**Background**

A rental firm hires out cameras to fish farms. Crews lower them into net pens on a cable to watch the fish feed, find dead fish and inspect nets and moorings. Hired units are dropped on deck, snagged in nets, turned by hand and returned dirty. The firm needs a submersible pan-tilt camera with its own lamps.

**Goals**

- Pan through a full turn and tilt through at least 250 degrees, both at 20 degrees/s or faster.
- Keep the lamps' glare out of the lens.
- Let the operator clean the viewing surface under water.
- Survive a snag or a forced turn without damage to the drives, and show the true direction again afterwards.
- Cost at most 3,000 euros to build, at 200 units a year.

**Constraints**

- Depth 300 m (31 bar), IP68. Most hires stay above 50 m, for weeks at a time.
- At most 260 mm wide, 190 mm front to back and 300 mm high, cable entry included.
- At most 12 kg. It must sink and hang upright without added weight.
- Hauling by the cable puts 300 N on it. People also lift it by whatever stands out, with 100 N.
- It uses the firm's cable: 300 m long, 4 mm thick, with a 22 ohm power loop and pairs for data and analogue video. The supply is 48 V at the surface, and the unit may draw 21 W.
- The firm's pole, which holds a heading, screws to two M5 threads 20 mm apart.
- It works for a year in sea water between overhauls. A damaged cable must be changed without opening the dry space.

---

**What the sea and the crew do to it**

At 300 m the water presses with 3.1 MPa. At 50 m, where the unit spends weeks, it is 0.5 MPa. On deck the loads are 300 N through the cable and 100 N on any part that a hand finds. The drives must beat seal drag and fouling, yet give way to a snag.

**Seeing 250 degrees without glare**

A dome over camera and lamps is the obvious layout. It shows half a sphere, so it cannot serve 250 degrees of tilt, and it puts the lamps beside the lens. A sealed camera in an outside yoke tilts freely, but needs a wet drive and a moving cable.

I lay a steel barrel on its side with a short clear tube at each end. The camera looks through the left tube, the lamps shine through the right one, and the 89 mm barrel stands between them. One shaft along the barrel tilts both. With tubes 40 mm long the whole comes to 230 mm, inside the limit of 260 mm.

**A window that the lamps can turn in**

The upper lamp's bezel sweeps a radius of √(40.75² + 46²) = 61.5 mm. The tube is 140 mm outside and 127 mm inside, which leaves 2 mm. A 12 mm wall would leave a radius of only 58 mm, so the wall is 6.5 mm.

That is the design's main compromise. As a long tube, the acrylic carries 2 × 3.1 × 70² / (70² − 63.5²) = 35 MPa of hoop compression at 300 m. Handbooks allow about 10 MPa for lasting load. At 50 m it carries 5.7 MPa. Glass would be stronger, but it chips on deck, costs more and cannot be polished when scratched. The tubes are turned from cast stock, so they need no mould.

Each tube bears on 1.5 mm acetal rings and seals on a radial O-ring at either end. Tie rods would cross the view and the cleaning path. Instead the pod is closed at 0.2 bar of vacuum, which holds each cap with 0.02 MPa × π × 63.5² = 250 N. Depth presses it further home.

**Steel that doubles as ballast**

Barrel and caps are 316, about 5.6 kg and 2.8 kg of the total of about 11 kg. The pod displaces about 3.5 litres, so it hangs with some 73 N. In aluminium those pieces would weigh 2.8 kg together and leave about 18 N, too little to hang steadily. They are turned and then milled, which suits 200 a year.

The pan drum and the hanger post are 6061, hard anodised, because much of them is cut away and aluminium cuts faster. The price is a zinc anode on each, changed yearly.

**Wipers on the tilt shaft**

A magnetic coupling would need no shaft seal, but it would have to pull across a cap more than 8 mm thick. I take the 8 mm shaft out through both caps, with two O-rings in each. The water's push on its two ends cancels. A steel arm with a silicone blade is keyed to each end, so tilting is wiping and no third motor is needed. The hubs that carry the arms also back up the caps.

The blades stand 38 degrees below the line of sight. The operator tilts up to clean the place just looked through.

**Two drives from one motor**

Both axes use the same 12 V gear motor, 15 rpm and 0.65 N m, and the same 15-tooth pinion. One motor type keeps cost and spares down.

- Pan, 45 teeth: 15 × 6 / 3 = 30 degrees/s, and 0.65 × 3 × 0.93 = 1.8 N m. The outer seal drags about 3.1 MPa × 44 mm × 1 mm × 0.2 × 7 mm = 0.2 N m.
- Tilt, 60 teeth: 22.5 degrees/s and 2.4 N m. A 5:1 pair would fall to 18 degrees/s. I estimate 0.2 N m for each wiper, 0.1 N m for the shaft seals and 0.1 N m for the weight of the steel arms.

At its peak of 0.7 N m the motor puts 117 N on a pinion of 6 mm pitch radius. The pinion's outer end therefore runs on a hardened pin instead of hanging from the motor's shaft.

Each wheel is pinched between phenolic washers by a disc spring. The clutches are set to slip at 2.3 N m in pan and 2.9 N m in tilt, above the motors' peaks of 2.0 and 2.6, so only an outside force slips them. A potentiometer on the tilt shaft reads the true angle after a slip. The pan angle comes from a magnet in the spindle's end, so it stays true as well; its turn is counted from a stop that the controller finds at power-up.

**A full turn with hard stops**

A fixed lug and pin lose their own widths and stop short of 360 degrees. A loose brass ring between them adds 74 degrees of free travel, which gives 370. The stops protect the cable's slack.

Two 15 × 28 × 7 bearings carry the spindle. The upper one takes the hauling load, the lower one the water's push of 3.1 × π × 7² = 480 N.

**Leads that wind, and a cable that unplugs**

The camera and lamp leads each wind like a clock spring in a flat cassette. Its channel is 3 mm wide for a 2.5 mm lead, so turns cannot cross. The cable's fibres are potted in a steel fitting, and its conductors end in a plug on a bulkhead connector outside.

At 21 W the cable's 22 ohms leave 35 V. Two motors at 0.43 A, the lamps at 5.7 W, the camera at 1.2 W and the electronics at 0.3 W make 17.5 W, or nearly 21 W at 85% converter efficiency.

**Building and overhaul**

Motors, board and tilt bearings sit in a cage of two plates and three rails. It is built on the bench, slid into the barrel from the left and screwed to an inside flange. Cassettes, pan unit, camera and lamps follow, then windows, caps and wipers. The relief valve goes in last, so that the caps trap no air. Two threads in each cap take a puller. Thin flat pieces are laser-cut.

**Check against the brief**

- Depth 300 m, IP68: to be tested. The acrylic is above its handbook figure for lasting load, so a long soak at 31 bar must come before long stays there. At 50 m the window is within it. Does the firm need long stays below about 88 m, where the acrylic passes 10 MPa? If so, the tubes must be glass, dearer and quicker to chip.
- Pan: met with the pole, 370 degrees at 30 degrees/s against 360 at 20. On the cable alone, panning first twists the cable, so there it stays open. Does the firm pan without the pole? If so, a bridle bar on the pole's threads must hold the heading; it is not in the model yet.
- Tilt: met, 280 degrees at 22.5 degrees/s against 250 at 20.
- Glare: the barrel blocks the direct path; light scattered by the water is to be tested.
- Cleaning: partly met. The blades never reach the top 38 degrees of the lens's travel. Panning round gives the same view through clean window. Will that do for the firm? A second blade above the lens would reach the rest, at more drag on the tilt drive.
- Snags: not met yet, as the tilt hub's pin is too weak. The clutches spare the gears once they are set on the bench; at a friction of 0.2 the pan's spring must give 640 of its 748 N. The pan stops are sized for 2.3 N m, and a hand can force them harder: 100 N on a wiper's bend, 130 mm off the pan axis, gives 13 N m. That puts 13 / 0.0165 = 790 N on the brass ring's lug. If only the 5 mm of its height that touch carry this, its 5.8 mm neck sees 790 × 2.6 / (5 × 5.8² / 6) = 73 MPa, and brass yields above 120. The post's pin sees 13 / 0.012 / 12.6 = 86 MPa of shear, where 316 yields near 115. The pan stops can therefore stay as drawn, but need a test at 13 N m. The same pull, 80 mm off the tilt axis, gives 8 N m. The tilt hub's 3 mm pin then sees 8 / 0.008 / 7.1 = 141 MPa of shear and yields, so it must become hardened steel, like the stop pin. The tilt stop, the cross-drilled shaft and its keyed ends are not yet worked out for 8 N m; that comes first, then a test at that. Both angles stay true after a slip; pan looks for its stop only at power-up.
- Size: met, 230 × 164 × 267 mm against 260 × 190 × 300.
- Mass and hanging: mass met, about 11 kg of the 12 allowed, sinking unaided with 73 N. Hanging upright is not shown; the pieces' balance about the cable must be summed.
- Hauling, 300 N: to be tested. The post's 4 mm pin sees only 300 / (2 × 12.6) = 12 MPa. The potting carries 300 / (π × 8 × 22) = 0.5 MPa and needs a pull test.
- Lifting by what stands out, 100 N: to be tested. At a wiper blade's middle the pull acts 44.5 mm from the leg's middle and gives about 40 MPa through its screw holes. At the arm's tip it gives nearly 60, and acetal yields near 65. That is too little with 11 kg above someone's feet, so the arms are 316, which yields near 200, for about 0.25 kg more and slower milling. The cable's loop and plug stand out too; 100 N on them is still to be worked out, and may call for a guard.
- Power: to be tested. With both motors at their current limit and the lamps full on, almost nothing of the 21 W is left. If it draws more, the controller must dim the lamps while both motors run. The connector's six pins also take the data and video pairs; the picture over 300 m is to be tested.
- Pole threads: met, two M5 20 mm apart in the post's top.
- A year in sea water: to be tested. The drum's zinc supplies about 4 mA for a year; the bare steel's need must be set against that, and the zinc enlarged if it falls short. The steel arms add about a sixth to the bare steel that draws on it, if the tilt shaft's ball bearings conduct. They are no sure bond, so the test must also look for pitting under the arms' blades and screw heads.
- Cable change: met from outside. The cable's coil beside the hanger bends at 7 mm radius, tight for 4 mm cable, so it is a wearing part. That it lasts the year between overhauls is unproven: it must be cycled through a year's panning, and the coil widened if it cracks.
- Cost: not costed; all pieces and labour must be priced against the 3,000 euros before release. Stock tube, laser-cut plates, shared motors and pinions, the aluminium drum and the absence of moulds serve it.

Glass tubes, a second blade and a bridle bar are not in the model below; they wait for the firm's answers. The hardened hub pin is not in it yet either.

design.py (build123d, millimetres) builds the pieces and their assembly, and ends with product, the parts list, where each made piece names the folder of its shop programs. Its other words: bodies: what moves as one, the first standing still; joins: how the copies of a body hold; joints: a tree, each at 0 in the pose drawn; stops: copies that meet at the end of a range; couples: gears, screws, belts and cables; followers: pushed along until they touch; cables: drawn only; order: each copy with the way it comes from, and how far; show: about six seconds of the product at work; stands: false if it is held, hung or bolted down; mounted: what a wall, door or bench holds; pushed: stays until it is moved on; bends: pressed aside as the other moves; yearly: how many are made in a year; spec: the ratings, loads, sizes and flows of such a product; drives: what moves each axis; tools: tool points with their payload. Part 1 of 4:

FILE: design.py
"""Submersible pan-tilt camera pod for fish pens, rated to 300 m."""

import math

from build123d import *


# Pose and ranges. Heights named _Z are above the tilt axis, places named _X along it from the middle.
AXIS_HEIGHT = 82
TILT_POSE, TILT_RANGE = 5, 280
WIPER_LAG = 38  # the wipers stand this far under the lens
HANGER_TURN = -40
PAN_POSE, PAN_RANGE = -115, 370  # from the middle of the range, where the tether's loop is slackest; the stops lie 5 beyond a full turn
PITCH = {2: 0.4, 2.5: 0.45, 3: 0.5, 4: 0.7, 5: 0.8}  # ISO metric coarse
CLEAR = {2: 2.4, 2.5: 2.9, 3: 3.4, 4: 4.5, 5: 5.5}  # ISO 273 medium
COUNTERBORE = {3: (6, 3.2), 4: (8, 4.4)}  # for ISO 4762: diameter, depth
LEAD_IN = 0.5
BREAK = 0.3
PIN_PRESS = 0.02  # reamed under a dowel's size, or over it for a slide fit
PIN_LIP = 0.03  # a grooved pin's lips bite so deep
BEARING_FIT = 0.01  # under size in an M7 seat, over it in an H7 seat

# Hull
HULL_X, BARREL_R = 44.5, 95  # half width, and the radius of the bulge
BAND_D, BAND_TOP_X, BAND_FOOT_X = 164, 9.5, 11.5
HULL_BORE = 119  # the necks under the O-ring grooves carry the windows' ends, 122 MPa at 31 bar
FLANGE_X, FLANGE_T, FLANGE_BORE, FLANGE_PCD = 30, 7, 102, 111  # the frame's seat
DRAIN_R, DRAIN_D, DRAIN_NOTCH_D, DRAIN_NOTCH = 56, 6, 10, 3.5  # a hole in the flange's foot and a notch in each plate lead every leak to the probe
PAD_Z, PAD_D, PORT_D, PAD_PCD, PAD_THREAD = 74, 60.5, 38, 47, 9  # the drum's seat
FLANGE_SCREWS, PAD_SCREWS = ((pcd / 2, 4, 45) for pcd in (FLANGE_PCD, PAD_PCD))  # radius, count, first angle
GLAND_X, GLAND_Y, GLAND_Z, GLAND_FACE = 24, 42, 57, 25  # spot faces of connector and relief valve, with room for a socket spanner
GLAND_M, GLAND_PITCH, GLAND_THREAD, GLAND_DEPTH = 10, 1, 13, 24  # M10 x 1
PORT_RING, PORT_GROOVE = (12, 1.5), (2, 1.15)  # their face O-rings, backed on the inside, and the grooves' width and depth

# Windows and their seals
WINDOW_D, WINDOW_BORE, WINDOW_L = 140, 127, 40  # at 31 bar the middle is in compression throughout, 25 MPa von Mises
SEAT_T = 1.5
WINDOW_MOUTH_D, WINDOW_LEAD_L = WINDOW_BORE + 1.4, 1.2  # wider than the fitted O-ring
SPIGOT_D, SPIGOT_L, SPIGOT_CROWN_R = WINDOW_BORE - 0.3, 8.5, 60  # the land beyond the groove is crowned as the window bows
CORD, GROOVE_W, GROOVE_DEPTH, GROOVE_AT = 2, 2.7, 1.5, 2.8  # O-rings squeezed 23%, and 15% once the acrylic has swollen
WINDOW_RING, DRUM_RING = 121, 34  # the free O-rings' bores: they are stretched by 2.5 and 3% on their grooves
WINDOW_GROOVE_D = WINDOW_BORE - 2 * GROOVE_DEPTH
WINDOW_X = HULL_X + SEAT_T
CAP_X = WINDOW_X + WINDOW_L + SEAT_T

# End cap, from its shoulder outward
CAP_RIM, CAP_EDGE_R, CAP_H, CAP_CROWN_D = 8, 8, 14.5, 36
CAP_DISH, CAP_DISH_D, CAP_DISH_R, CAP_DISH_LEAD, CAP_BOSS_D = 2, 116, 3, 3, 26  # 126 MPa at the boss at 31 bar; the upper lamp sweeps under the chamfer
CAP_RECESS, CAP_RECESS_D = 10, 25
PULLER_HOLES, PULLER_THREAD = 80, 5  # two blind M4 for a puller's bar, whose middle screw bears on the shaft's end
BUSH_D, BUSH_L, BUSH_FLANGE_D, BUSH_FLANGE_T = 10, 7.5, 15, 1
BUSH_PRESS, BUSH_PLAY = 0.05, 0.15  # the acetal bush keeps 0.1 of play once pressed in, and 0.07 when soaked and warm
SHAFT_CORD, SHAFT_GROOVE_D, SHAFT_GROOVE_W, SHAFT_GROOVES = 1.5, 10.5, 2, (-3.5, 0.5)
SEAL_PLAY, SHAFT_SEAL_PLAY = 0.2, 0.2  # of the spindle, with room for the hard coat and its bearings' play, and of the tilt shaft, which meets its bushes first

# Pan drum and spindle
DRUM_D, DRUM_H, DRUM_EDGE_R = 60, 38, 1.5
DRUM_SPIGOT_D, DRUM_SPIGOT_L, DRUM_GROOVE = PORT_D - 0.1, 10, -4.5  # with room for the hard coat
DRUM_SCREW_L, DRUM_SCREW_SEAT, DRUM_SCREW_BORE = 40, 32.5, 9
PAN_BEARING = (15, 28, 7, 19.2)  # 6902: bore, outside, width, inner ring
LOWER_BEARING_Z, UPPER_BEARING_Z = 68, 90
DRUM_RELIEF_D, DRUM_RELIEF = 24, 1  # the shoulder meets the outer ring only
SPACER_D = PAN_BEARING[1] - 0.1  # between the outer rings
DRUM_ANODE = (30, 12, 6, 5)  # outside, height, thickness under the screw's head, screw
ANODE_Y, ANODE_Z, ANODE_THREAD = 28.5, 94, 7.5  # 45 g of zinc on the drum's back give 4 mA for a year
BORE_CLIP_D, BORE_CLIP_T, BORE_CLIP_W = 29.4, 1.2, 1.3  # DIN 472 28 x 1.2
LAND_D, LAND_GROOVE_D, LAND_SEALS_Z = 14, 17.3, (102.5, 107.5)
COLLAR_D, STUB_D, CLUTCH_D, CLUTCH_FLAT = 18, 12, 10, 4  # the flat from the axis
SPINDLE_END_Z, SPINDLE_THREAD = 25.5, 11.5  # M10 x 1
MAGNET_D, MAGNET_T = 6, 2.5
WASHER_D, WASHER_PLAY, FRICTION_T, CLUTCH_PLATE_T = 24, 0.1, 1, 1.5
CLUTCH_SPRING = (20, 10.2, 0.8, 1.1)  # DIN 2093 B 20: outside, bore, thickness, height as pressed from 1.35 to about 500 N
CLUTCH_NM = 2.3  # the nuts are set to slip here
NUT_AF, NUT_T = 16, 5  # ISO 4035 M10 x 1

# Pan stop: a lug under the drum pushes a loose ring along, until the ring meets a pin through the spindle
DRUM_LUG_ANGLE, DRUM_LUG_ARC, DRUM_LUG_H, DRUM_LUG_BORE = 25, 40, 5.5, 29
RING_D, RING_TOP_Z, RING_LUG_ARC, RING_LUG_R, RING_BLEND_R = 22, 63.5, 24, 18.5, 3.3
RING_PIN_D, RING_PIN_Z = 5, 61
LOST_MOTION = PAN_RANGE - 360 + DRUM_LUG_ARC + RING_LUG_ARC

# Hanger post, clamp and tether fitting
POST_Z, POST_D, POST_H, POST_FLAT = PAD_Z + DRUM_H + 0.5, 46, 33.5, 9.5
POST_CORNER_R, POST_EDGE_R = 2.5, 1.5
POST_BASE, POST_PIN_D, POST_PIN_L, POST_PIN_H = 11, 4, 24, 5.5
MOUNT_HOLES, MOUNT_Y, MOUNT_THREAD = 20, 13.5, 10  # two M5 in the top take a pole's foot or a bridle's bar, and with it the pan's torque
POST_ANODE = (20, 10, 5, 4)  # the bearings are no sure bond to the drum, so the hanger has its own: 16 g of zinc give 1.4 mA for a year
POST_ANODE_Y, POST_ANODE_H, POST_ANODE_THREAD = 20, 19.5, 6.5  # on the post's back
CHAMBER_W, CHAMBER_BACK, CHAMBER_R = 24, 8.5, 3.5
CLAMP_H, CLAMP_GAP, CLAMP_BULGE_D, CLAMP_BLEND_R = 9, 0.5, 24, 5
CLAMP_SCREW_X, CLAMP_SCREW_H, CLAMP_SCREW_SEAT, CLAMP_SCREW_BORE, CLAMP_THREAD = 16, 4, 5, 6, 8.5
FITTING_D, FITTING_COLLAR_H = 16.5, 10
FITTING_WAIST_D, FITTING_WAIST_H, FITTING_SHOULDER_R = 12.5, 17, 14
FITTING_TIP_D, FITTING_H = 7, 35
FITTING_FLANGE_D, FITTING_FLANGE_T = 15, 2
FITTING_BORE, POTTING_D, POTTING_L = 5.5, 8, 27  # room for the tether's potted strength fibres
POTTING_SHORT = 5  # the tether's bend of R12 begins inside the fitting
BOOT_OUT = 4  # the potting stands out of the tip as a bend relief
TETHER_D, COIL_R, COIL_AT = 4, 7, (-4, -21)  # the turn is heat-set, as in a coiled cord
COIL_HEIGHTS = (127.5, 126.5, 126, 125, 122, 118)  # at each quarter turn

# Gears, module 0.8
MODULE, PRESSURE_ANGLE, SHIFT, BACKLASH = 0.8, 20, 0.3, 0.05
PINION_TEETH, PAN_TEETH, TILT_TEETH = 15, 45, 60
PINION_HUB_D, HUB_L, PINION_W, WHEEL_W = 10.4, 7, 7, 6
PAN_MESH_PLAY = 0.1  # wheel and pinion are placed through drum, hull and frame
PAN_CENTRES = MODULE * (PINION_TEETH + PAN_TEETH) / 2 + PAN_MESH_PLAY
TILT_CENTRES = MODULE * (PINION_TEETH + TILT_TEETH) / 2
AXLE_D, AXLE_L, PINION_BUSH_D, PINION_BUSH_L, PINION_BUSH_SEAT = 4, 8, 5.5, 4, 4.5  # each pinion's outer end runs on a pin, which takes 110 of its 124 N
BEARER_H, BEARER_T = 15, 3  # the yoke and the cover that hold these pins
YOKE_L, YOKE_W, YOKE_GAP, YOKE_SCREWS, YOKE_THREAD = 43, 9, 25, 34, 6.5
COVER_D, COVER_BORE, COVER_POST_R, COVER_POST_ANGLES = 112, 26, 47, (45, 165, 255)
COVER_NOTCH_ANGLE, COVER_NOTCH_D, COVER_NOTCH_R = 102, 22, 2

# Tilt hub with its slip clutch, and the tilt stop
TILT_HUB_T, TILT_HUB_NOSE, TILT_HUB_PIN_D, TILT_HUB_PIN_L = 6, (21, 9), 3, 24
TILT_CLUTCH_D, TILT_CLUTCH_FLAT, TILT_WASHER_D = 12, 5.2, 25  # the flat from the axis
TILT_SPRING = (25, 12.2, 0.9, 1.15)  # DIN 2093 B 25, pressed from 1.6 to about 770 N of its 1050: the nut finds the slip torque at any friction from 0.15 up
TILT_CLUTCH_NM = 2.9  # the nut is set to slip here, so a snag on a wiper turns camera and wipers together
TILT_NUT, TILT_HUB_THREAD = (22, 4, 3, 2), 6  # DIN 981 KM 1, M12 x 1: outside, thickness, the slots' width and depth
STOP_R, STOP_PIN_D, STOP_PIN_L, STOP_SLOT_W, STOP_SLOT_DEPTH = 17, 4, 12, 4.6, 5.5

# Gear motor 25 mm
MOTOR_D, GEARBOX_L, CAN_D, CAN_L, ENCODER_L = 25, 27, 24.4, 31, 10
MOTOR_BOSS_D, MOTOR_BOSS_H, MOTOR_HOLES, MOTOR_THREAD = 7, 2.5, 17, 4
MOTOR_SHAFT_D, MOTOR_SHAFT_L, MOTOR_FLAT = 4, 12.5, 1.5
MOTOR_PLUG_OUT, MOTOR_PLUG_T = 15, 4.4
MOTOR_WEB, PINION_GAP = 3, 0.5
MOTOR_RPM, MOTOR_NM, MOTOR_PEAK_NM, MESH_EFFICIENCY = 15, 0.65, 0.7, 0.93  # the peak is set by the bridges' current limit

# Frame; places on the plates are (y, z)
PLATE_D, SERVICE_D, PLATE_T, FRAME_SPAN = HULL_BORE - 0.1, HULL_BORE - 0.2, 8, 58
DRIVE_X = FLANGE_X - PLATE_T
SERVICE_X = DRIVE_X - FRAME_SPAN
FRAME_MID_X = DRIVE_X - FRAME_SPAN / 2
TILT_BEARING = (8, 22, 7, 12.5)  # 608: bore, outside, width, inner ring
BEARING_LIP_D = 19
FRAME_THREAD, FRAME_DOWEL_D, FRAME_DOWEL_L = 11, 4, 12
RAIL_DOWEL_D, RAIL_DOWEL_L, RAIL_DOWELS = 3, 10, 16  # two either side of the screw in each end of deck and bridge
TILT_MOTOR_ANGLE = 225
TILT_MOTOR_AT = (TILT_CENTRES * math.cos(math.radians(TILT_MOTOR_ANGLE)), TILT_CENTRES * math.sin(math.radians(TILT_MOTOR_ANGLE)))
MOTOR_SEAT_D, MOTOR_PILOT_D, MOTOR_WINDOW_D = MOTOR_D + 0.2, MOTOR_BOSS_D + 0.1, 28
DECK_Y, DECK_Z, DECK_W, DECK_T, DECK_SCREW, DECK_WINDOW, DECK_WINDOW_R = -21, 5, 56, 8, (-9, 4), (28, 38), 6
DECK_GAP_AT = (-19.5, 8)  # from this corner on, the window is wider and open to the back, for the tilt sensor
BRIDGE_Y, BRIDGE_Z, BRIDGE_W, BRIDGE_T, BRIDGE_SCREW, BRIDGE_GAP = 25, 16, 24, 16, (0, 4), 27
PILLAR_AT, PILLAR_D, PILLAR_SEAT_D, PILLAR_SEAT = (0, -50), 10, 7, 1.5
RAIL_SCREWS = [(DECK_Y + DECK_SCREW[0], DECK_Z + DECK_SCREW[1]), (BRIDGE_Y + BRIDGE_SCREW[0], BRIDGE_Z + BRIDGE_SCREW[1])]
RAIL_PINS = [(y + side * RAIL_DOWELS / 2, z) for y, z in RAIL_SCREWS for side in (-1, 1)]
FRAME_SCREWS = [*RAIL_SCREWS, PILLAR_AT]
LAMP_WAY_AT, LAMP_WAY_D = (-17, 41), 12
SERVICE_WAY_AT, SERVICE_WAY = (-17, 34), (48, 24)
DRIER_AT, DRIER_M, DRIER_PITCH, DRIER_HEAD_D, DRIER_D, DRIER_L = (51.5, 0), 12, 1, 14, 10, 38
PROBE_AT, PROBE_T = (15, -48), 4

# Pan stack, from the bridge up, and tilt stack, from the drive plate out
PAN_MOTOR_Z = BRIDGE_Z + BRIDGE_T - MOTOR_WEB
PAN_WHEEL_Z = PAN_MOTOR_Z + MOTOR_WEB + PINION_GAP + HUB_L + (PINION_W - WHEEL_W) / 2
CLUTCH_TOP_Z = PAN_WHEEL_Z + WHEEL_W + FRICTION_T + CLUTCH_PLATE_T
CLUTCH_FOOT_Z = PAN_WHEEL_Z - FRICTION_T - CLUTCH_PLATE_T
TILT_WHEEL_X = FLANGE_X + PINION_GAP + HUB_L + (PINION_W - WHEEL_W) / 2
TILT_HUB_X = TILT_WHEEL_X - FRICTION_T - TILT_HUB_T
TILT_PLATE_X = TILT_WHEEL_X + WHEEL_W + FRICTION_T
TILT_NUT_X = TILT_PLATE_X + CLUTCH_PLATE_T + TILT_SPRING[3]
COVER_X = FLANGE_X + BEARER_H

# Control board and its JST sockets: (x, y, ways, series) from the board's middle
BOARD_W, BOARD_T, BOARD_HOLES, BOARD_HOLE_D, BOARD_CORNER_R, BOARD_POST = 56, 1.6, 48, 3.2, 3, 8
BOARD_Z = DECK_Z + DECK_T + BOARD_POST
SERIES = {"PH": (2, 4.5, 6, 8), "XH": (2.5, 5.75, 7, 9.8)}  # pitch, width, height, height with the plug; only the 48 V come in on XH
SOCKETS = {"tether": (-18, -5.8, 6, "XH"), "tilt": (-25, 11, 6, "PH"), "pan": (-18, 11, 6, "PH"), "camera": (-25, -6, 4, "PH"),
           "lamps": (21.5, 4, 4, "PH"), "leak": (-11.5, 15, 2, "PH"), "sensor": (24.5, 14.5, 3, "PH")}
PLUG_GRIP = 0.06

# Tilt shaft
SHAFT_D, SHAFT_FLAT, SHAFT_FLAT_L = 7.99, 3.3, 6  # the flats from the axis
SHAFT_CLIP, CLIP_PLAY = (7.6, 0.8, 1.5, 3.2), 0.1  # DIN 471 8 x 0.8: groove, thickness, width, lug
END_FLOAT = 0.5  # of each cap under its wiper hub: room for the seats' and the window's scatter and swelling
TANG_W, TANG_L, TANG_POCKET_DEPTH, TANG_THREAD = 6, 4.7, 4.5, 10
TANG_RAMP = 30  # the flats run out at this angle, so that the O-rings slide over them
TANG_PLAY = 0.12  # the wiper hub slides on by hand, and its screw clamps it to the tang's end
HUB_X = CAP_X + CAP_RECESS + BUSH_FLANGE_T + END_FLOAT
SHAFT_X = HUB_X + TANG_POCKET_DEPTH
ARM_BORE, SET_SCREW_ANGLE = 8, 180 - WIPER_LAG

# Tilt sensor: a hollow-shaft potentiometer on the tilt shaft itself, so that a slip of the clutch is measured too
SENSOR_X, SENSOR_D, SENSOR_T, SENSOR_SLEEVE_D, SENSOR_COLLAR_D, SENSOR_COLLAR_L = -20, 32, 7, 11, 14, 5
SENSOR_PIN_R, SENSOR_PIN_D, SENSOR_PIN_L, SENSOR_FORK_W, SENSOR_FORK_T, SENSOR_FORK_L = 20, 3, 28, 7, 3, 23
SENSOR_LEAD_AT, SENSOR_LEAD_D = (6, 11), 2

# Camera; "up" and "out" are across and along its line of sight, from the tilt axis
CAMERA_X, CAMERA_UP, CAMERA_W, CAMERA_T, CAMERA_HOLES = -66.5, 5.5, 32, 1.6, 28
CAMERA_ARM_T, CAMERA_ARM_HUB_D, CAMERA_ARM_OUT, CAMERA_ARM_H, CAMERA_ARM_SCREWS, CAMERA_ARM_THREAD = 10, 20, 19, 20, 12, 7.5
CAMERA_PLATE_T, CAMERA_PLATE_W, CAMERA_POST = 2, 34, 10
CAMERA_OUT = CAMERA_ARM_OUT + CAMERA_PLATE_T + CAMERA_POST
HOLDER_W, HOLDER_H, HOLDER_EARS, HOLDER_EAR_D, HOLDER_NECK_D, HOLDER_NECK_H = 16.5, 9, 20, 5.5, 14.5, 18
LENS_M, LENS_PITCH, LENS_FOOT, LENS_LOCK_T = 12, 0.5, 11, 2  # M12 x 0.5 mount
LENS_D, LENS_H, LENS_RING_H, LENS_GLASS_D = 14, 27, 5, 7.5
CAMERA_PLUG_AT, CAMERA_PLUG_W, CAMERA_PLUG_T, CAMERA_PLUG_OUT = 7.5, 6.5, 3.5, 1.5
ARM_CORNER_R, ARM_BLEND_R = 1.5, 5.5

# Lamps
LAMP_X, LAMP_OUT, LAMP_UPS, LAMP_TURNS = 68, 35, (-3, 27), (5, 215)
LAMP_D, LAMP_H, LAMP_BORE, LAMP_FLOOR = 29, 9.5, 17, 3.8
LAMP_STEM_D, LAMP_STEM_L, LAMP_THREAD = 6, 8, 6
BEZEL_D, BEZEL_BORE, BEZEL_T, BEZEL_PCD = 27.5, 16.5, 1.5, 22.5
BEZEL_SCREWS = (BEZEL_PCD / 2, 4, 0)
LAMP_LENS_D, LAMP_LENS_T = 18, 1.5
LED_BOARD_D, LED_R, LED_ANGLE = 16.6, 5, 65
LED_BOARD_T, LED_BOARD_HOLE, LAMP_PAD_R, LAMP_PAD_SPREAD = 0.8, 2.2, 6.2, 13
LAMP_WIRE_R, LAMP_WIRE_D, LAMP_WIRE_ANGLE = 5.9, 4.8, LED_ANGLE + 180
CARRIER_T, CARRIER_HUB_D, CARRIER_PLATE, CARRIER_UPS, CARRIER_WEB = 16, 22, 9, (-14, 38), (-4, 19)
CARRIER_SLOT_W, CARRIER_SLOT_DEPTH, CARRIER_SLOTS_Z = 5, 6.5, (2, 1)  # the lamps' leads are laid in from the ends
THERMISTOR_AT, CARRIER_CLIP_AT, CARRIER_SOCKET_AT, CARRIER_THREAD = (30.5, 5), (22, 0), (23.5, 14), 7
CARRIER_PLAY = 0.2  # between the spool's hub and a circlip

# Leads, their cassettes, spools, clips and grommet
CLIP_W, CLIP_T, CLIP_BORE, CLIP_REACH = 5.6, 0.8, 2.5, 7
CLIP_LOOP = (CLIP_REACH, 0, CLIP_T + CLIP_BORE / 2)
HUB_CLIP_AT, PLATE_CLIP_ALONG = (0, -7.2), 24.5  # the plates' clips stand so far before the gates
GROMMET_FLANGE_D, GROMMET_FLANGE_T, GROMMET_GRIP = 15, 1.5, 0.4
CASSETTE_BORE, CASSETTE_D, CASSETTE_T, CASSETTE_BACK_T = 80, 88, 2, 0.8  # a lead has 60 degrees to spare in it beyond both ends of the tilt
CASSETTE_EAR_D, CASSETTE_BLEND_R = 9, 2
GATE_ANGLE, GATE_W, GATE_L, GATE_EDGE_R = 40, 4.5, 12, 0.8  # a lead enters its ring along the tangent at this angle
CHANNEL_W = 3  # between a cassette's back and its spool's cheek: the turns cannot cross
SPOOL_GAP, SPOOL_D, SPOOL_CHEEK_D, SPOOL_CHEEK_T, SPOOL_HUB_D = 1, 28, 84, 1.5, 18
SPOOL_WINDOW, SPOOL_WINDOWS = (16, 6), (17.2, 3, 0)  # a lead's plug passes them
SPOOL_RECESS_D, SPOOL_BOSS_D, SPOOL_BOSS_T, SPOOL_SCREW = 23, 26, 1.5, 8  # the recess lies over the tilt clutch's nut
CASSETTE_XS = (SERVICE_X - PLATE_T - CASSETTE_BACK_T, COVER_X + BEARER_T)  # the faces that the leads lie on
SPOOL_XS = (CASSETTE_XS[0] - SPOOL_GAP, CASSETTE_XS[1] + SPOOL_GAP)
CORE_D = 1.2

# Wipers
WIDTH, WIPER_W, WIPER_EDGE_R, WIPER_END_R = 230, 16, 2, 2.5
WIPER_IN, WIPER_OUT, WIPER_TIP_X, WIPER_LEG_T, WIPER_TAIL = 72, 80, 45.5, 9, 16
WIPER_BEND_IN, WIPER_BEND_OUT = 17, 28
WIPER_LEG_X = WIDTH / 2 - WIPER_LEG_T
WIPER_HUB_D, HUB_SCREW_HOLE, HUB_SCREW_SUNK, TANG_POCKET_L = 24, 4.1, 1, 12
WIPER_SCREWS, WIPER_PILOT_D, WIPER_PILOT_L = 17, 7.1, 3.3  # two screws fix each arm, and the hub screw's head is its pilot
BLADE_T, BLADE_L, BLADE_BACK, BLADE_SAW_D = 2, 39, 77.8, 20
LIP_ROOT_T, LIP_TIP_T, LIP_BITE = 1.2, 0.6, 0.9  # the lip bends over, and follows the window as the water shrinks it by 0.4
BLADE_X = WINDOW_X + WINDOW_L / 2
BLADE_PIN_D, BLADE_PIN_L, BLADE_PIN_R, BLADE_PINS = 2, 14, 75.2, 24

CUT = Mode.SUBTRACT
ON_FLOOR = (Align.CENTER, Align.CENTER, Align.MIN)


def polar(radius, angle):
    return radius * math.cos(math.radians(angle)), radius * math.sin(math.radians(angle))


def square(side):
    return [(x * side / 2, y * side / 2) for x, y in ((-1, -1), (1, -1), (1, 1), (-1, 1))]


def barrel(x):
    """The radius of the hull's bulge at x."""
    return WINDOW_D / 2 + math.sqrt(BARREL_R**2 - x**2) - math.sqrt(BARREL_R**2 - HULL_X**2)


def tip_d(teeth, shift):
    return MODULE * (teeth + 2 + 2 * shift)


def rod(d, z0, z1, mode=Mode.ADD):
    with Locations((0, 0, (z0 + z1) / 2)):
        Cylinder(d / 2, abs(z1 - z0), mode=mode)


def bore(d, z0, z1):
    rod(d, z0, z1, CUT)


def tapped(m, depth):
    """A blind thread down from z = 0, drilled three pitches deeper."""
    bore(m, 0, -depth)
    bore(m - PITCH[m], 0, -depth - 3 * PITCH[m])


def counterbored(m, length):
    """For a cap screw, down from z = 0."""
    d, depth = COUNTERBORE[m]
    bore(d, 0, -depth)
    bore(CLEAR[m], 0, -length)


def rims(builder, *circles):
    """The round edges about the z axis, each given as (diameter, height)."""
    round_edges = builder.edges().filter_by(GeomType.CIRCLE)
    return [e for e in round_edges for d, z in circles if abs(e.radius - d / 2) < 1e-3 and (e.arc_center - Vector(0, 0, z)).length < 1e-3]


def corners(builder, *points):
    return [v for v in builder.vertices() for p in points if math.dist((v.X, v.Y), p) < 1e-3]


def on_rim(builder, d):
    """The corners where a notch or an ear meets a round outline."""
    return [v for v in builder.vertices() if abs(v.Y) > 1e-3 and abs(math.hypot(v.X, v.Y) - d / 2) < 1e-3]


def tooth_outline(teeth, shift):
    """Involute teeth, the first one on +x."""
    alpha, pitch_r = math.radians(PRESSURE_ANGLE), MODULE * teeth / 2
    base_r, tip_r, root_r = pitch_r * math.cos(alpha), tip_d(teeth, shift) / 2, pitch_r + MODULE * (shift - 1.25)
    thickness = MODULE * (math.pi / 2 + 2 * shift * math.tan(alpha)) - BACKLASH

    def half_angle(r):
        roll = math.acos(min(base_r / r, 1))
        return math.degrees(thickness / (2 * pitch_r) + math.tan(alpha) - alpha - math.tan(roll) + roll)

    foot_r = max(base_r, root_r + 0.3 * MODULE)
    flank = [(r, half_angle(r)) for r in (foot_r, (foot_r + tip_r) / 2, tip_r)]
    step = 360 / teeth
    with BuildSketch() as outline:
        with BuildLine():
            for a in (k * step for k in range(teeth)):
                ThreePointArc(*(polar(r, a - h) for r, h in flank))
                Line(polar(tip_r, a - flank[2][1]), polar(tip_r, a + flank[2][1]))
                ThreePointArc(*(polar(r, a + h) for r, h in flank))
                ThreePointArc(polar(foot_r, a + flank[0][1]), polar(root_r, a + step / 2), polar(foot_r, a + step - flank[0][1]))
        make_face()
    return outline.sketch


def flat_ring(d, hole, thickness):
    with BuildPart() as ring:
        with BuildSketch():
            Circle(d / 2)
            Circle(hole / 2, mode=CUT)
        extrude(amount=thickness)
    return ring.part


# ---------------------------------------------------------------- pressure housing


# A spigot's land as (distance from the shoulder, radius): the groove's far edge, the crown's end, the tip
CROWN_END_R = SPIGOT_D / 2 - (SPIGOT_L - BREAK - GROOVE_AT - GROOVE_W) ** 2 / (2 * SPIGOT_CROWN_R)
SPIGOT_LAND = [(GROOVE_AT + GROOVE_W, SPIGOT_D / 2), (SPIGOT_L - BREAK, CROWN_END_R), (SPIGOT_L, CROWN_END_R - BREAK)]


def make_hull():
    end = HULL_X + SPIGOT_L
    edge, crown, tip = ((HULL_X + along, r) for along, r in SPIGOT_LAND)
    with BuildPart() as hull:
        with BuildSketch() as section:
            with BuildLine():
                Polyline(crown, tip, (end, HULL_BORE / 2), (0, HULL_BORE / 2), (0, BAND_D / 2), (BAND_TOP_X, BAND_D / 2), (BAND_FOOT_X, barrel(BAND_FOOT_X)))
                RadiusArc((BAND_FOOT_X, barrel(BAND_FOOT_X)), (HULL_X, WINDOW_D / 2), BARREL_R)
                Polyline((HULL_X, WINDOW_D / 2), (HULL_X, SPIGOT_D / 2), edge)
                RadiusArc(edge, crown, SPIGOT_CROWN_R)
            make_face()
            chamfer(corners(section, (end, HULL_BORE / 2)), LEAD_IN)
            with Locations((HULL_X + GROOVE_AT, WINDOW_GROOVE_D / 2)):
                Rectangle(GROOVE_W, GROOVE_DEPTH, align=Align.MIN, mode=CUT)
            mirror(about=Plane.YZ)
            with Locations((FLANGE_X, FLANGE_BORE / 2)):
                Rectangle(FLANGE_T, (HULL_BORE - FLANGE_BORE) / 2, align=Align.MIN)
            chamfer(corners(section, (FLANGE_X, FLANGE_BORE / 2), (FLANGE_X + FLANGE_T, FLANGE_BORE / 2)), LEAD_IN)
        revolve(axis=Axis.X)
        with Locations(Plane.YZ):  # the frame's screws and dowel, and the drain
            with PolarLocations(*FLANGE_SCREWS):
                bore(CLEAR[4], FLANGE_X, FLANGE_X + FLANGE_T)
            with Locations((0, FLANGE_PCD / 2)):
                bore(FRAME_DOWEL_D + PIN_PRESS, FLANGE_X, FLANGE_X + FLANGE_T)
            with Locations((0, -DRAIN_R)):
                bore(DRAIN_D, FLANGE_X, FLANGE_X + FLANGE_T)
        bore(PAD_D, PAD_Z, BAND_D / 2)
        bore(PORT_D, FLANGE_BORE / 2, PAD_Z)
        chamfer(rims(hull, (PORT_D, PAD_Z)), 2 * LEAD_IN)
        with Locations((0, 0, PAD_Z)), PolarLocations(*PAD_SCREWS):
            tapped(5, PAD_THREAD)
        with Locations((-GLAND_X, GLAND_Y, GLAND_Z), (GLAND_X, GLAND_Y, GLAND_Z)):
            bore(GLAND_FACE, 0, BAND_D / 2 - GLAND_Z)
            bore(GLAND_M, 0, -GLAND_THREAD)
            bore(GLAND_M - GLAND_PITCH, 0, -GLAND_DEPTH)
    return hull.part


def make_window():
    inside, mouth, outside = WINDOW_BORE / 2, WINDOW_MOUTH_D / 2, WINDOW_D / 2
    with BuildPart() as window:
        with BuildSketch(Plane.XZ):
            Polygon((mouth, 0), (outside, 0), (outside, WINDOW_L), (mouth, WINDOW_L), (inside, WINDOW_L - WINDOW_LEAD_L), (inside, WINDOW_LEAD_L), align=None)
        revolve(axis=Axis.Z)
    return window.part


def make_window_seat():
    return flat_ring(WINDOW_D, SPIGOT_D + 0.5, SEAT_T)


SHAFT_SEAL_BORE, BUSH_FLOOR = ARM_BORE + SHAFT_SEAL_PLAY, CAP_RECESS - BUSH_L + BUSH_FLANGE_T - LEAD_IN
CAP_DOME_R = (((WINDOW_D - CAP_CROWN_D) / 2) ** 2 + (CAP_H - CAP_RIM) ** 2) / (2 * (CAP_H - CAP_RIM))
PULLER_Z = CAP_H - CAP_DOME_R + math.sqrt(CAP_DOME_R**2 - ((PULLER_HOLES - CAP_CROWN_D) / 2) ** 2)


def make_end_cap():
    rim = (WINDOW_D / 2, CAP_RIM)
    edge, crown, tip = ((r, -along) for along, r in SPIGOT_LAND)
    with BuildPart() as cap:
        with BuildSketch(Plane.XZ) as section:
            with BuildLine():
                Polyline((CAP_CROWN_D / 2, CAP_H), (0, CAP_H), (0, -SPIGOT_L), tip, crown)
                RadiusArc(edge, crown, SPIGOT_CROWN_R)
                Polyline(edge, (SPIGOT_D / 2, 0), (WINDOW_D / 2, 0), rim)
                RadiusArc((CAP_CROWN_D / 2, CAP_H), rim, CAP_DOME_R)
            make_face()
            fillet(corners(section, rim), CAP_EDGE_R)
            with Locations((WINDOW_GROOVE_D / 2, -GROOVE_AT)):
                Rectangle(GROOVE_DEPTH, GROOVE_W, align=(Align.MIN, Align.MAX), mode=CUT)
            with Locations((CAP_BOSS_D / 2, CAP_DISH)):  # the dish round the seal boss
                Rectangle((CAP_DISH_D - CAP_BOSS_D) / 2, CAP_DISH + SPIGOT_L, align=(Align.MIN, Align.MAX), mode=CUT)
            fillet(corners(section, (CAP_BOSS_D / 2, CAP_DISH), (CAP_DISH_D / 2, CAP_DISH)), CAP_DISH_R)
            chamfer(corners(section, (CAP_DISH_D / 2, -SPIGOT_L)), CAP_DISH_LEAD)
        revolve(axis=Axis.Z)
        bore(CAP_RECESS_D, CAP_RECESS, CAP_H)
        bore(BUSH_D, BUSH_FLOOR, CAP_RECESS)
        bore(SHAFT_SEAL_BORE, -SPIGOT_L, CAP_RECESS)
        chamfer(rims(cap, (CAP_RECESS_D, CAP_H), (BUSH_D, CAP_RECESS), (SHAFT_SEAL_BORE, -SPIGOT_L)), LEAD_IN)
        for z in SHAFT_GROOVES:
            bore(SHAFT_GROOVE_D, z - SHAFT_GROOVE_W / 2, z + SHAFT_GROOVE_W / 2)
        with GridLocations(PULLER_HOLES, 0, 2, 1):
            bore(4, PULLER_Z, CAP_H)
            with Locations((0, 0, PULLER_Z)):
                tapped(4, PULLER_THREAD)
    return cap.part


BUSH_FIT_D, BUSH_BORE, BUSH_END = BUSH_D + BUSH_PRESS, ARM_BORE + BUSH_PLAY, BUSH_FLANGE_T - BUSH_L


def make_wiper_bush():
    """Runs in sea water. The shaft turns in its ball bearings, and leans on this only when a wiper is pushed."""
    with BuildPart() as bush:
        rod(BUSH_FIT_D, BUSH_END, 0)
        rod(BUSH_FLANGE_D, 0, BUSH_FLANGE_T)
        bore(BUSH_BORE, BUSH_END, BUSH_FLANGE_T)
        chamfer(rims(bush, (BUSH_FIT_D, BUSH_END), (BUSH_BORE, BUSH_END)), BREAK)
    return bush.part


# ---------------------------------------------------------------- pan unit and hanger

DRUM_SHOULDER = UPPER_BEARING_Z + PAN_BEARING[2] - PAD_Z
DRUM_CLIP, LAND_BORE = LOWER_BEARING_Z - PAD_Z, LAND_D + SEAL_PLAY
PAN_SEAT_D, TILT_SEAT_D = PAN_BEARING[1] + BEARING_FIT, TILT_BEARING[1] - BEARING_FIT
DRUM_LUG_D = DRUM_SPIGOT_D - 2 * LEAD_IN
ANODE_FACE, POST_ANODE_FACE = (anode[0] + 0.5 for anode in (DRUM_ANODE, POST_ANODE))


def make_pan_drum():
    with BuildPart() as drum:
        rod(DRUM_D, 0, DRUM_H)
        rod(DRUM_SPIGOT_D, -DRUM_SPIGOT_L, 0)
        fillet(rims(drum, (DRUM_D, DRUM_H)), DRUM_EDGE_R)
        with BuildSketch(Plane.XZ):
            with Locations((PORT_D / 2, DRUM_GROOVE)):
                Rectangle(GROOVE_DEPTH, GROOVE_W, align=(Align.MAX, Align.CENTER))
        revolve(axis=Axis.Z, mode=CUT)
        bore(PAN_SEAT_D, -DRUM_SPIGOT_L, DRUM_SHOULDER)
        bore(DRUM_RELIEF_D, DRUM_SHOULDER, DRUM_SHOULDER + DRUM_RELIEF)
        bore(LAND_BORE, DRUM_SHOULDER, DRUM_H)
        chamfer(rims(drum, (DRUM_D, 0), (DRUM_SPIGOT_D, -DRUM_SPIGOT_L), (PAN_SEAT_D, -DRUM_SPIGOT_L), (LAND_BORE, DRUM_SHOULDER + DRUM_RELIEF)), LEAD_IN)
        bore(BORE_CLIP_D, DRUM_CLIP - BORE_CLIP_W, DRUM_CLIP)
        for z in LAND_SEALS_Z:
            bore(LAND_GROOVE_D, z - PAD_Z - GROOVE_W / 2, z - PAD_Z + GROOVE_W / 2)
        with PolarLocations(*PAD_SCREWS):
            bore(CLEAR[5], 0, DRUM_H)
            bore(DRUM_SCREW_BORE, DRUM_SCREW_SEAT, DRUM_H)
        with BuildSketch(Plane.XZ.rotated((0, 0, DRUM_LUG_ANGLE - DRUM_LUG_ARC / 2))):  # the pan stop's lug
            with Locations((DRUM_LUG_BORE / 2, -DRUM_SPIGOT_L)):
                Rectangle((DRUM_LUG_D - DRUM_LUG_BORE) / 2, DRUM_LUG_H, align=(Align.MIN, Align.MAX))
        revolve(axis=Axis.Z, revolution_arc=DRUM_LUG_ARC)
        with Locations(Plane((0, ANODE_Y, ANODE_Z - PAD_Z), z_dir=(0, 1, 0))):  # the anode's seat, left bare
            bore(ANODE_FACE, 0, DRUM_D / 2 - ANODE_Y)
            tapped(DRUM_ANODE[3], ANODE_THREAD)
    return drum.part


SPACER_L = UPPER_BEARING_Z - LOWER_BEARING_Z - PAN_BEARING[2]


def make_bearing_spacer():
    """As long as the spindle's collar: it pushes the upper outer ring home, so that the balls bear no fitting force."""
    with BuildPart() as spacer:
        rod(SPACER_D, 0, SPACER_L)
        chamfer(spacer.edges().filter_by(GeomType.CIRCLE), BREAK)
        bore(DRUM_RELIEF_D, 0, SPACER_L)
    return spacer.part


# The spindle's steps from its lower end: (diameter, height of the step's upper end)
SPINDLE_STEPS = [(d, z - SPINDLE_END_Z) for d, z in (
    (CLUTCH_D, CLUTCH_TOP_Z), (LAND_D, LOWER_BEARING_Z), (PAN_BEARING[0], LOWER_BEARING_Z + PAN_BEARING[2]), (COLLAR_D, UPPER_BEARING_Z),
    (PAN_BEARING[0], UPPER_BEARING_Z + PAN_BEARING[2]), (LAND_D, POST_Z), (STUB_D - 0.02, POST_Z + POST_BASE))]
SPINDLE_PIN, SPINDLE_STOP = (z - SPINDLE_END_Z for z in (POST_Z + POST_PIN_H, RING_PIN_Z))
MAGNET_SEAT_D = MAGNET_D + 0.05


def make_pan_spindle():
    clutch, neck, lower, collar, upper, land, stub = SPINDLE_STEPS
    with BuildPart() as spindle:
        foot = 0
        for d, top in SPINDLE_STEPS:
            rod(d, foot, top)
            foot = top
        chamfer(rims(spindle, (CLUTCH_D, 0), land, stub), LEAD_IN)
        chamfer(rims(spindle, (lower[0], neck[1]), upper), BREAK)
        bore(MAGNET_SEAT_D, 0, MAGNET_T)
        with Locations((0, -CLUTCH_FLAT, 0)):  # the flat that drives the clutch plates
            Box(CLUTCH_D, CLUTCH_D / 2, clutch[1], align=(Align.CENTER, Align.MAX, Align.MIN), mode=CUT)
        with Locations(Plane.XZ):
            with Locations((0, SPINDLE_PIN)):
                bore(POST_PIN_D, -STUB_D, STUB_D)
            with Locations((0, SPINDLE_STOP)):
                bore(RING_PIN_D - PIN_PRESS, -LAND_D, LAND_D)
    return spindle.part


RING_H, RING_BORE = RING_TOP_Z - CLUTCH_TOP_Z, LAND_D + 0.1
RING_NOTCH = RING_TOP_Z - RING_PIN_Z + RING_PIN_D / 2 + 0.3
HORN_ANGLE = 90 - LOST_MOTION / 2  # the notches' flanks lie against the pin at both ends of the lost motion
HORN_APEX = RING_PIN_D / 2 / math.sin(math.radians(HORN_ANGLE))


def ring_outline():
    with BuildSketch() as outline:
        Polygon((0, 0), *(polar(2 * RING_LUG_R, side * RING_LUG_ARC / 2) for side in (-1, 1)), align=None)
        Circle(RING_LUG_R, mode=Mode.INTERSECT)
        Circle(RING_D / 2)
        fillet(corners(outline, *(polar(RING_D / 2, side * RING_LUG_ARC / 2) for side in (-1, 1))), RING_BLEND_R)
    return outline.sketch


def make_stop_ring():
    x, y = polar(RING_D, HORN_ANGLE)
    horn = [(HORN_APEX + x, -y), (HORN_APEX, 0), (HORN_APEX + x, y)]
    with BuildPart() as ring:
        extrude(ring_outline(), amount=RING_H)
        bore(RING_BORE, 0, RING_H)
        chamfer(rims(ring, (RING_BORE, RING_H)), LEAD_IN)
        with BuildSketch(Plane.XY.offset(RING_H)):
            Polygon(*horn, *((-x, -y) for x, y in horn), align=None)
        extrude(amount=-RING_NOTCH, mode=CUT)
    return ring.part


PAN_WHEEL_BORE = CLUTCH_D + 0.05


def clutch_wheel(teeth, hole):
    """Runs free on its seat: the clutch alone carries its torque."""
    with BuildPart() as wheel:
        extrude(tooth_outline(teeth, -SHIFT), amount=WHEEL_W)
        bore(hole, 0, WHEEL_W)
        chamfer(rims(wheel, (hole, 0), (hole, WHEEL_W)), BREAK)
    return wheel.part


def keyed_plate(d, seat, flat):
    with BuildPart() as plate:
        with BuildSketch():
            Circle(d / 2)
            Circle(seat / 2 + WASHER_PLAY, mode=CUT)
            with Locations((0, -flat - WASHER_PLAY)):
                Rectangle(seat, seat / 2 - flat + 1, align=(Align.CENTER, Align.MAX))
        extrude(amount=CLUTCH_PLATE_T)
    return plate.part


def make_pan_wheel():
    return clutch_wheel(PAN_TEETH, PAN_WHEEL_BORE)


def make_clutch_plate():
    return keyed_plate(WASHER_D, CLUTCH_D, CLUTCH_FLAT)


def make_friction_washer():
    return flat_ring(WASHER_D, CLUTCH_D + 2 * WASHER_PLAY, FRICTION_T)


def hanger_outline(bulge=False):
    """The D that post and clamp share; the clamp bulges round the tether fitting."""
    with BuildSketch() as outline:
        Circle(POST_D / 2)
        with Locations((0, -POST_FLAT)):
            Rectangle(POST_D, POST_D, align=(Align.CENTER, Align.MAX), mode=CUT)
        fillet(outline.vertices().group_by(Axis.Y)[0], POST_CORNER_R)
        if bulge:
            Circle(CLAMP_BULGE_D / 2)
            reach = math.sqrt((CLAMP_BULGE_D / 2) ** 2 - POST_FLAT**2)
            fillet(corners(outline, (-reach, -POST_FLAT), (reach, -POST_FLAT)), CLAMP_BLEND_R)
    return outline.sketch


POST_ROOF = POST_H - CLAMP_H


def make_hanger_post():
    with BuildPart() as post:
        extrude(hanger_outline(), amount=POST_H)
        fillet(post.edges().group_by(Axis.Z)[-1], POST_EDGE_R)
        bore(STUB_D, 0, POST_H)
        chamfer(rims(post, (STUB_D, 0)), LEAD_IN)
        with Locations((0, 0, POST_ROOF)):  # the clamp's place
            Box(POST_D, POST_D, CLAMP_H, align=(Align.CENTER, Align.MAX, Align.MIN), mode=CUT)
        with BuildSketch(Plane.XZ.offset(-CHAMBER_BACK)):  # the chamber for the tether's coil
            with Locations((0, POST_BASE)):
                RectangleRounded(CHAMBER_W, POST_ROOF - POST_BASE, CHAMBER_R, align=(Align.CENTER, Align.MIN))
        extrude(amount=POST_D, mode=CUT)
        with Locations((0, 0, POST_ROOF - CHAMBER_R)):  # open to the clamp
            Box(CHAMBER_W, POST_D, CLAMP_H, align=(Align.CENTER, Align.MAX, Align.MIN), mode=CUT)
        with Locations(Plane.XZ):
            with Locations((-CLAMP_SCREW_X, POST_ROOF + CLAMP_SCREW_H), (CLAMP_SCREW_X, POST_ROOF + CLAMP_SCREW_H)):
                tapped(3, CLAMP_THREAD)
            with Locations((0, POST_PIN_H)):
                bore(POST_PIN_D, -POST_D, POST_D)
        with Locations((0, MOUNT_Y, POST_H)), GridLocations(MOUNT_HOLES, 0, 2, 1):
            tapped(5, MOUNT_THREAD)
        with Locations(Plane((0, POST_ANODE_Y, POST_ANODE_H), z_dir=(0, 1, 0))):  # the anode's seat, left bare
            bore(POST_ANODE_FACE, 0, POST_D / 2 - POST_ANODE_Y)
            tapped(POST_ANODE[3], POST_ANODE_THREAD)
    return post.part


def make_tether_clamp():
    with BuildPart() as clamp:
        extrude(hanger_outline(bulge=True), amount=CLAMP_H)
        fillet(clamp.edges().group_by(Axis.Z)[-1], POST_EDGE_R)
        split(bisect_by=Plane.XZ.offset(CLAMP_GAP))
        bore(STUB_D, 0, CLAMP_H)
        with Locations(Plane.XZ), Locations((-CLAMP_SCREW_X, CLAMP_SCREW_H), (CLAMP_SCREW_X, CLAMP_SCREW_H)):
            bore(CLEAR[3], 0, POST_FLAT)
            bore(CLAMP_SCREW_BORE, CLAMP_SCREW_SEAT, POST_FLAT)
    return clamp.part


FITTING_NECK = CLAMP_H + 0.1
FITTING_FOOT = -CLAMP_H - FITTING_FLANGE_T

def make_tether_fitting():
    collar, waist, top = (FITTING_D / 2, FITTING_COLLAR_H), (FITTING_WAIST_D / 2, FITTING_WAIST_H), FITTING_NECK - CLAMP_H
    with BuildPart() as fitting:
        with BuildSketch(Plane.XZ):
            with BuildLine():
                Polyline(waist, (FITTING_TIP_D / 2, FITTING_H), (0, FITTING_H), (0, top), (FITTING_D / 2, top), collar)
                RadiusArc(waist, collar, FITTING_SHOULDER_R)
            make_face()
        revolve(axis=Axis.Z)
        rod(STUB_D, -CLAMP_H, top)
        rod(FITTING_FLANGE_D, FITTING_FOOT, -CLAMP_H)
        bore(FITTING_BORE, FITTING_FOOT, FITTING_H)
        bore(POTTING_D, FITTING_FOOT, FITTING_FOOT + POTTING_L)
        chamfer(rims(fitting, (POTTING_D, FITTING_FOOT), (FITTING_FLANGE_D, FITTING_FOOT)), LEAD_IN)
    return fitting.part


def make_potting():
    """Poured round the tether's splayed strength fibres, in the fitting."""
    with BuildPart() as potting:
        rod(POTTING_D, FITTING_FOOT + POTTING_SHORT, FITTING_FOOT + POTTING_L)
        rod(FITTING_BORE, FITTING_FOOT + POTTING_L, FITTING_H + BOOT_OUT)
        bore(TETHER_D, FITTING_FOOT, FITTING_H + BOOT_OUT)
    return potting.part


# ---------------------------------------------------------------- frame and gearing

STOP_SWING = TILT_RANGE / 2 - math.degrees((STOP_SLOT_W - STOP_PIN_D) / 2 / STOP_R)
STOP_SLOT = [polar(STOP_R, WIPER_LAG + side * STOP_SWING) for side in (-1, 0, 1)]
COVER_POSTS = [polar(COVER_POST_R, angle) for angle in COVER_POST_ANGLES]
TILT_MOTOR_SCREWS = [(TILT_MOTOR_AT[0] + side * MOTOR_HOLES / 2, TILT_MOTOR_AT[1]) for side in (-1, 1)]
BEARING_FLOOR = PLATE_T - TILT_BEARING[2]
DRAIN_NOTCH_AT = (0, DRAIN_NOTCH - (HULL_BORE + DRAIN_NOTCH_D) / 2)
SENSOR_PIN_AT = (-SENSOR_PIN_R, 0)
GATE_R = (CASSETTE_BORE - CHANNEL_W) / 2  # of a lead's middle


def by_gate(out, along):
    """A place on the plates: out from the axis toward a cassette's gate, and from there along the tangent that its lead comes by."""
    return tuple(a + b for a, b in zip(polar(out, GATE_ANGLE), polar(along, GATE_ANGLE + 90)))


PLATE_CLIP_AT = by_gate(GATE_R + CLIP_REACH, PLATE_CLIP_ALONG)


def make_drive_plate():
    with BuildPart() as plate:
        rod(PLATE_D, 0, PLATE_T)
        bore(TILT_SEAT_D, BEARING_FLOOR, PLATE_T)
        bore(BEARING_LIP_D, 0, PLATE_T)
        chamfer(rims(plate, (PLATE_D, PLATE_T), (TILT_SEAT_D, PLATE_T)), LEAD_IN)
        with Locations(TILT_MOTOR_AT):
            bore(MOTOR_SEAT_D, 0, PLATE_T - MOTOR_WEB)
            bore(MOTOR_PILOT_D, 0, PLATE_T)
        with Locations(*TILT_MOTOR_SCREWS):
            bore(CLEAR[3], 0, PLATE_T)
        with Locations(*((y, z, PLATE_T) for y, z in FRAME_SCREWS)):
            counterbored(4, PLATE_T)
        with Locations(*RAIL_PINS):
            bore(RAIL_DOWEL_D + PIN_PRESS, 0, PLATE_T)
        with Locations(PILLAR_AT):
            bore(PILLAR_SEAT_D, 0, PILLAR_SEAT)
        with PolarLocations(*FLANGE_SCREWS):
            bore(4, 0, PLATE_T)
        with Locations((0, FLANGE_PCD / 2)):
            bore(FRAME_DOWEL_D - PIN_PRESS, 0, PLATE_T)
        with Locations(*COVER_POSTS):
            bore(3, 0, PLATE_T)
        with BuildSketch(Plane.XY.offset(PLATE_T)):  # the stop pin runs in this slot, and meets its ends
            with BuildLine() as way:
                ThreePointArc(*STOP_SLOT)
            SlotArc(way.edge(), STOP_SLOT_W)
        extrude(amount=-STOP_SLOT_DEPTH, mode=CUT)
        with Locations(LAMP_WAY_AT):
            bore(LAMP_WAY_D, 0, PLATE_T)
        with Locations(DRAIN_NOTCH_AT):
            bore(DRAIN_NOTCH_D, 0, PLATE_T)
    return plate.part


def make_service_plate():
    """Its outer face is z = 0."""
    with BuildPart() as plate:
        rod(SERVICE_D, 0, PLATE_T)
        bore(TILT_SEAT_D, 0, TILT_BEARING[2])
        bore(BEARING_LIP_D, 0, PLATE_T)
        chamfer(rims(plate, (SERVICE_D, PLATE_T), (TILT_SEAT_D, 0)), LEAD_IN)
        with BuildSketch():
            with Locations(SERVICE_WAY_AT):  # fingers reach the sockets here
                SlotOverall(*SERVICE_WAY)
            with Locations(TILT_MOTOR_AT):
                Circle(MOTOR_WINDOW_D / 2)
            with Locations(DRIER_AT):
                Circle(DRIER_M / 2)
            with Locations(PROBE_AT, PLATE_CLIP_AT, *COVER_POSTS):
                Circle(3 / 2)
            with Locations(SENSOR_PIN_AT):
                Circle((SENSOR_PIN_D - PIN_PRESS) / 2)
            with Locations(DRAIN_NOTCH_AT):
                Circle(DRAIN_NOTCH_D / 2)
        extrude(amount=PLATE_T, mode=CUT)
        with Locations(*(Pos(y, z) * Rot(180, 0, 0) for y, z in FRAME_SCREWS)):
            counterbored(4, PLATE_T)
        with Locations(*RAIL_PINS):
            bore(RAIL_DOWEL_D + PIN_PRESS, 0, PLATE_T)
        with Locations(PILLAR_AT):
            bore(PILLAR_SEAT_D, PLATE_T - PILLAR_SEAT, PLATE_T)
    return plate.part


RAIL_PILOT_D, RAIL_PILOT_L = RAIL_DOWEL_D - 0.2, RAIL_DOWEL_L / 2 + 1


def rail_ends(y, z):
    """A thread between two dowel holes, in both ends of a frame rail."""
    with Locations(*(Plane((side * FRAME_SPAN / 2, y, z), x_dir=(0, 1, 0), z_dir=(side, 0, 0)) for side in (-1, 1))):
        tapped(4, FRAME_THREAD)
        with GridLocations(RAIL_DOWELS, 0, 2, 1):
            bore(RAIL_DOWEL_D - PIN_PRESS, 0, -RAIL_DOWEL_L / 2)
            bore(RAIL_PILOT_D, 0, -RAIL_PILOT_L)


def deck_outline():
    with BuildSketch() as outline:
        Rectangle(FRAME_SPAN, DECK_W)
        RectangleRounded(*DECK_WINDOW, DECK_WINDOW_R, mode=CUT)
        with Locations(DECK_GAP_AT):
            RectangleRounded(DECK_WINDOW[0] / 2 - DECK_GAP_AT[0], DECK_W, DECK_WINDOW_R, align=Align.MIN, mode=CUT)
    return outline.sketch


def make_deck():
    with BuildPart() as deck:
        extrude(deck_outline(), amount=DECK_T)
        with Locations(*square(BOARD_HOLES)):
            bore(3, 0, DECK_T)
        rail_ends(*DECK_SCREW)
    return deck.part


BRIDGE_MOTOR_AT = (-FRAME_MID_X, PAN_CENTRES - BRIDGE_Y)


def make_pan_bridge():
    with BuildPart() as bridge:
        Box(FRAME_SPAN, BRIDGE_W, BRIDGE_T, align=ON_FLOOR)
        with Locations(BRIDGE_MOTOR_AT):
            Box(BRIDGE_GAP, 2 * BRIDGE_W, BRIDGE_T - MOTOR_WEB, align=ON_FLOOR, mode=CUT)
            bore(MOTOR_PILOT_D, 0, BRIDGE_T)
            with GridLocations(MOTOR_HOLES, 0, 2, 1):
                bore(CLEAR[3], 0, BRIDGE_T)
            with Locations((0, 0, BRIDGE_T)), GridLocations(YOKE_SCREWS, 0, 2, 1):
                tapped(3, YOKE_THREAD)
        rail_ends(*BRIDGE_SCREW)
    return bridge.part


YOKE_H = BEARER_H + BEARER_T


def make_pan_yoke():
    """Its pin centres it on the pinion before the screws are tightened."""
    with BuildPart() as yoke:
        Box(YOKE_L, YOKE_W, YOKE_H, align=ON_FLOOR)
        Box(YOKE_GAP, YOKE_W, BEARER_H, align=ON_FLOOR, mode=CUT)
        bore(AXLE_D - PIN_PRESS, BEARER_H, YOKE_H)
        with Locations((0, 0, YOKE_H)), GridLocations(YOKE_SCREWS, 0, 2, 1):
            counterbored(3, YOKE_H)
    return yoke.part


def cover_outline():
    with BuildSketch() as outline:
        Circle(COVER_D / 2)
        with PolarLocations(COVER_D / 2, 1, COVER_NOTCH_ANGLE):  # the lamp lead is laid in here, outside its cassette
            Circle(COVER_NOTCH_D / 2, mode=CUT)
        fillet(on_rim(outline, COVER_D), COVER_NOTCH_R)
        Circle(COVER_BORE / 2, mode=CUT)
        with Locations(*COVER_POSTS):
            Circle(CLEAR[3] / 2, mode=CUT)
    return outline.sketch


def make_gear_cover():
    """Holds the tilt pinion's pin, and is the back of the lamp lead's cassette."""
    with BuildPart() as cover:
        extrude(cover_outline(), amount=BEARER_T)
        with Locations(TILT_MOTOR_AT):
            bore(AXLE_D - PIN_PRESS, 0, BEARER_T)
        with Locations(PLATE_CLIP_AT):
            bore(3, 0, BEARER_T)
    return cover.part


PILLAR_PILOT_D, PILLAR_PILOT_L = PILLAR_SEAT_D - 0.1, PILLAR_SEAT - 0.2
PILLAR_ENDS = (-PILLAR_PILOT_L, FRAME_SPAN + PILLAR_PILOT_L)


def make_pillar():
    with BuildPart() as pillar:
        rod(PILLAR_D, 0, FRAME_SPAN)
        rod(PILLAR_PILOT_D, *PILLAR_ENDS)
        chamfer(rims(pillar, *((PILLAR_PILOT_D, z) for z in PILLAR_ENDS)), BREAK)
        with Locations(Pos(0, 0, PILLAR_ENDS[0]) * Rot(180, 0, 0), (0, 0, PILLAR_ENDS[1])):
            tapped(4, FRAME_THREAD)
    return pillar.part


PINION_BORE, PINION_L = MOTOR_SHAFT_D + 0.01, HUB_L + PINION_W


def make_pinion():
    with BuildPart() as pinion:
        extrude(Pos(0, 0, HUB_L) * tooth_outline(PINION_TEETH, SHIFT), amount=PINION_W)
        rod(PINION_HUB_D, 0, HUB_L)
        bore(PINION_BORE, 0, PINION_L)
        bore(PINION_BUSH_D, PINION_L - PINION_BUSH_SEAT, PINION_L)
        chamfer(rims(pinion, (PINION_HUB_D, 0), (PINION_BORE, 0), (PINION_BUSH_D, PINION_L)), BREAK)
        with Locations(Plane.YZ), Locations((0, HUB_L / 2)):
            bore(3, 0, PINION_HUB_D)
    return pinion.part


def make_tilt_wheel():
    return clutch_wheel(TILT_TEETH, TILT_CLUTCH_D)


def make_tilt_clutch_plate():
    return keyed_plate(TILT_WASHER_D, TILT_CLUTCH_D, TILT_CLUTCH_FLAT)


def make_tilt_friction_washer():
    return flat_ring(TILT_WASHER_D, TILT_CLUTCH_D + 2 * WASHER_PLAY, FRICTION_T)


TILT_HUB_SEAT_D, TILT_HUB_FLAT = TILT_CLUTCH_D - 0.05, TILT_PLATE_X - FRICTION_T / 2 - TILT_HUB_X
TILT_HUB_L = TILT_NUT_X + TILT_NUT[1] + BREAK - TILT_HUB_X


def tilt_hub_outline():
    reach, half = TILT_HUB_NOSE[0], TILT_HUB_NOSE[1] / 2
    return arm_outline(TILT_WASHER_D, [(0, -half), (reach, -half), (reach, half), (0, half)], (1, 2))
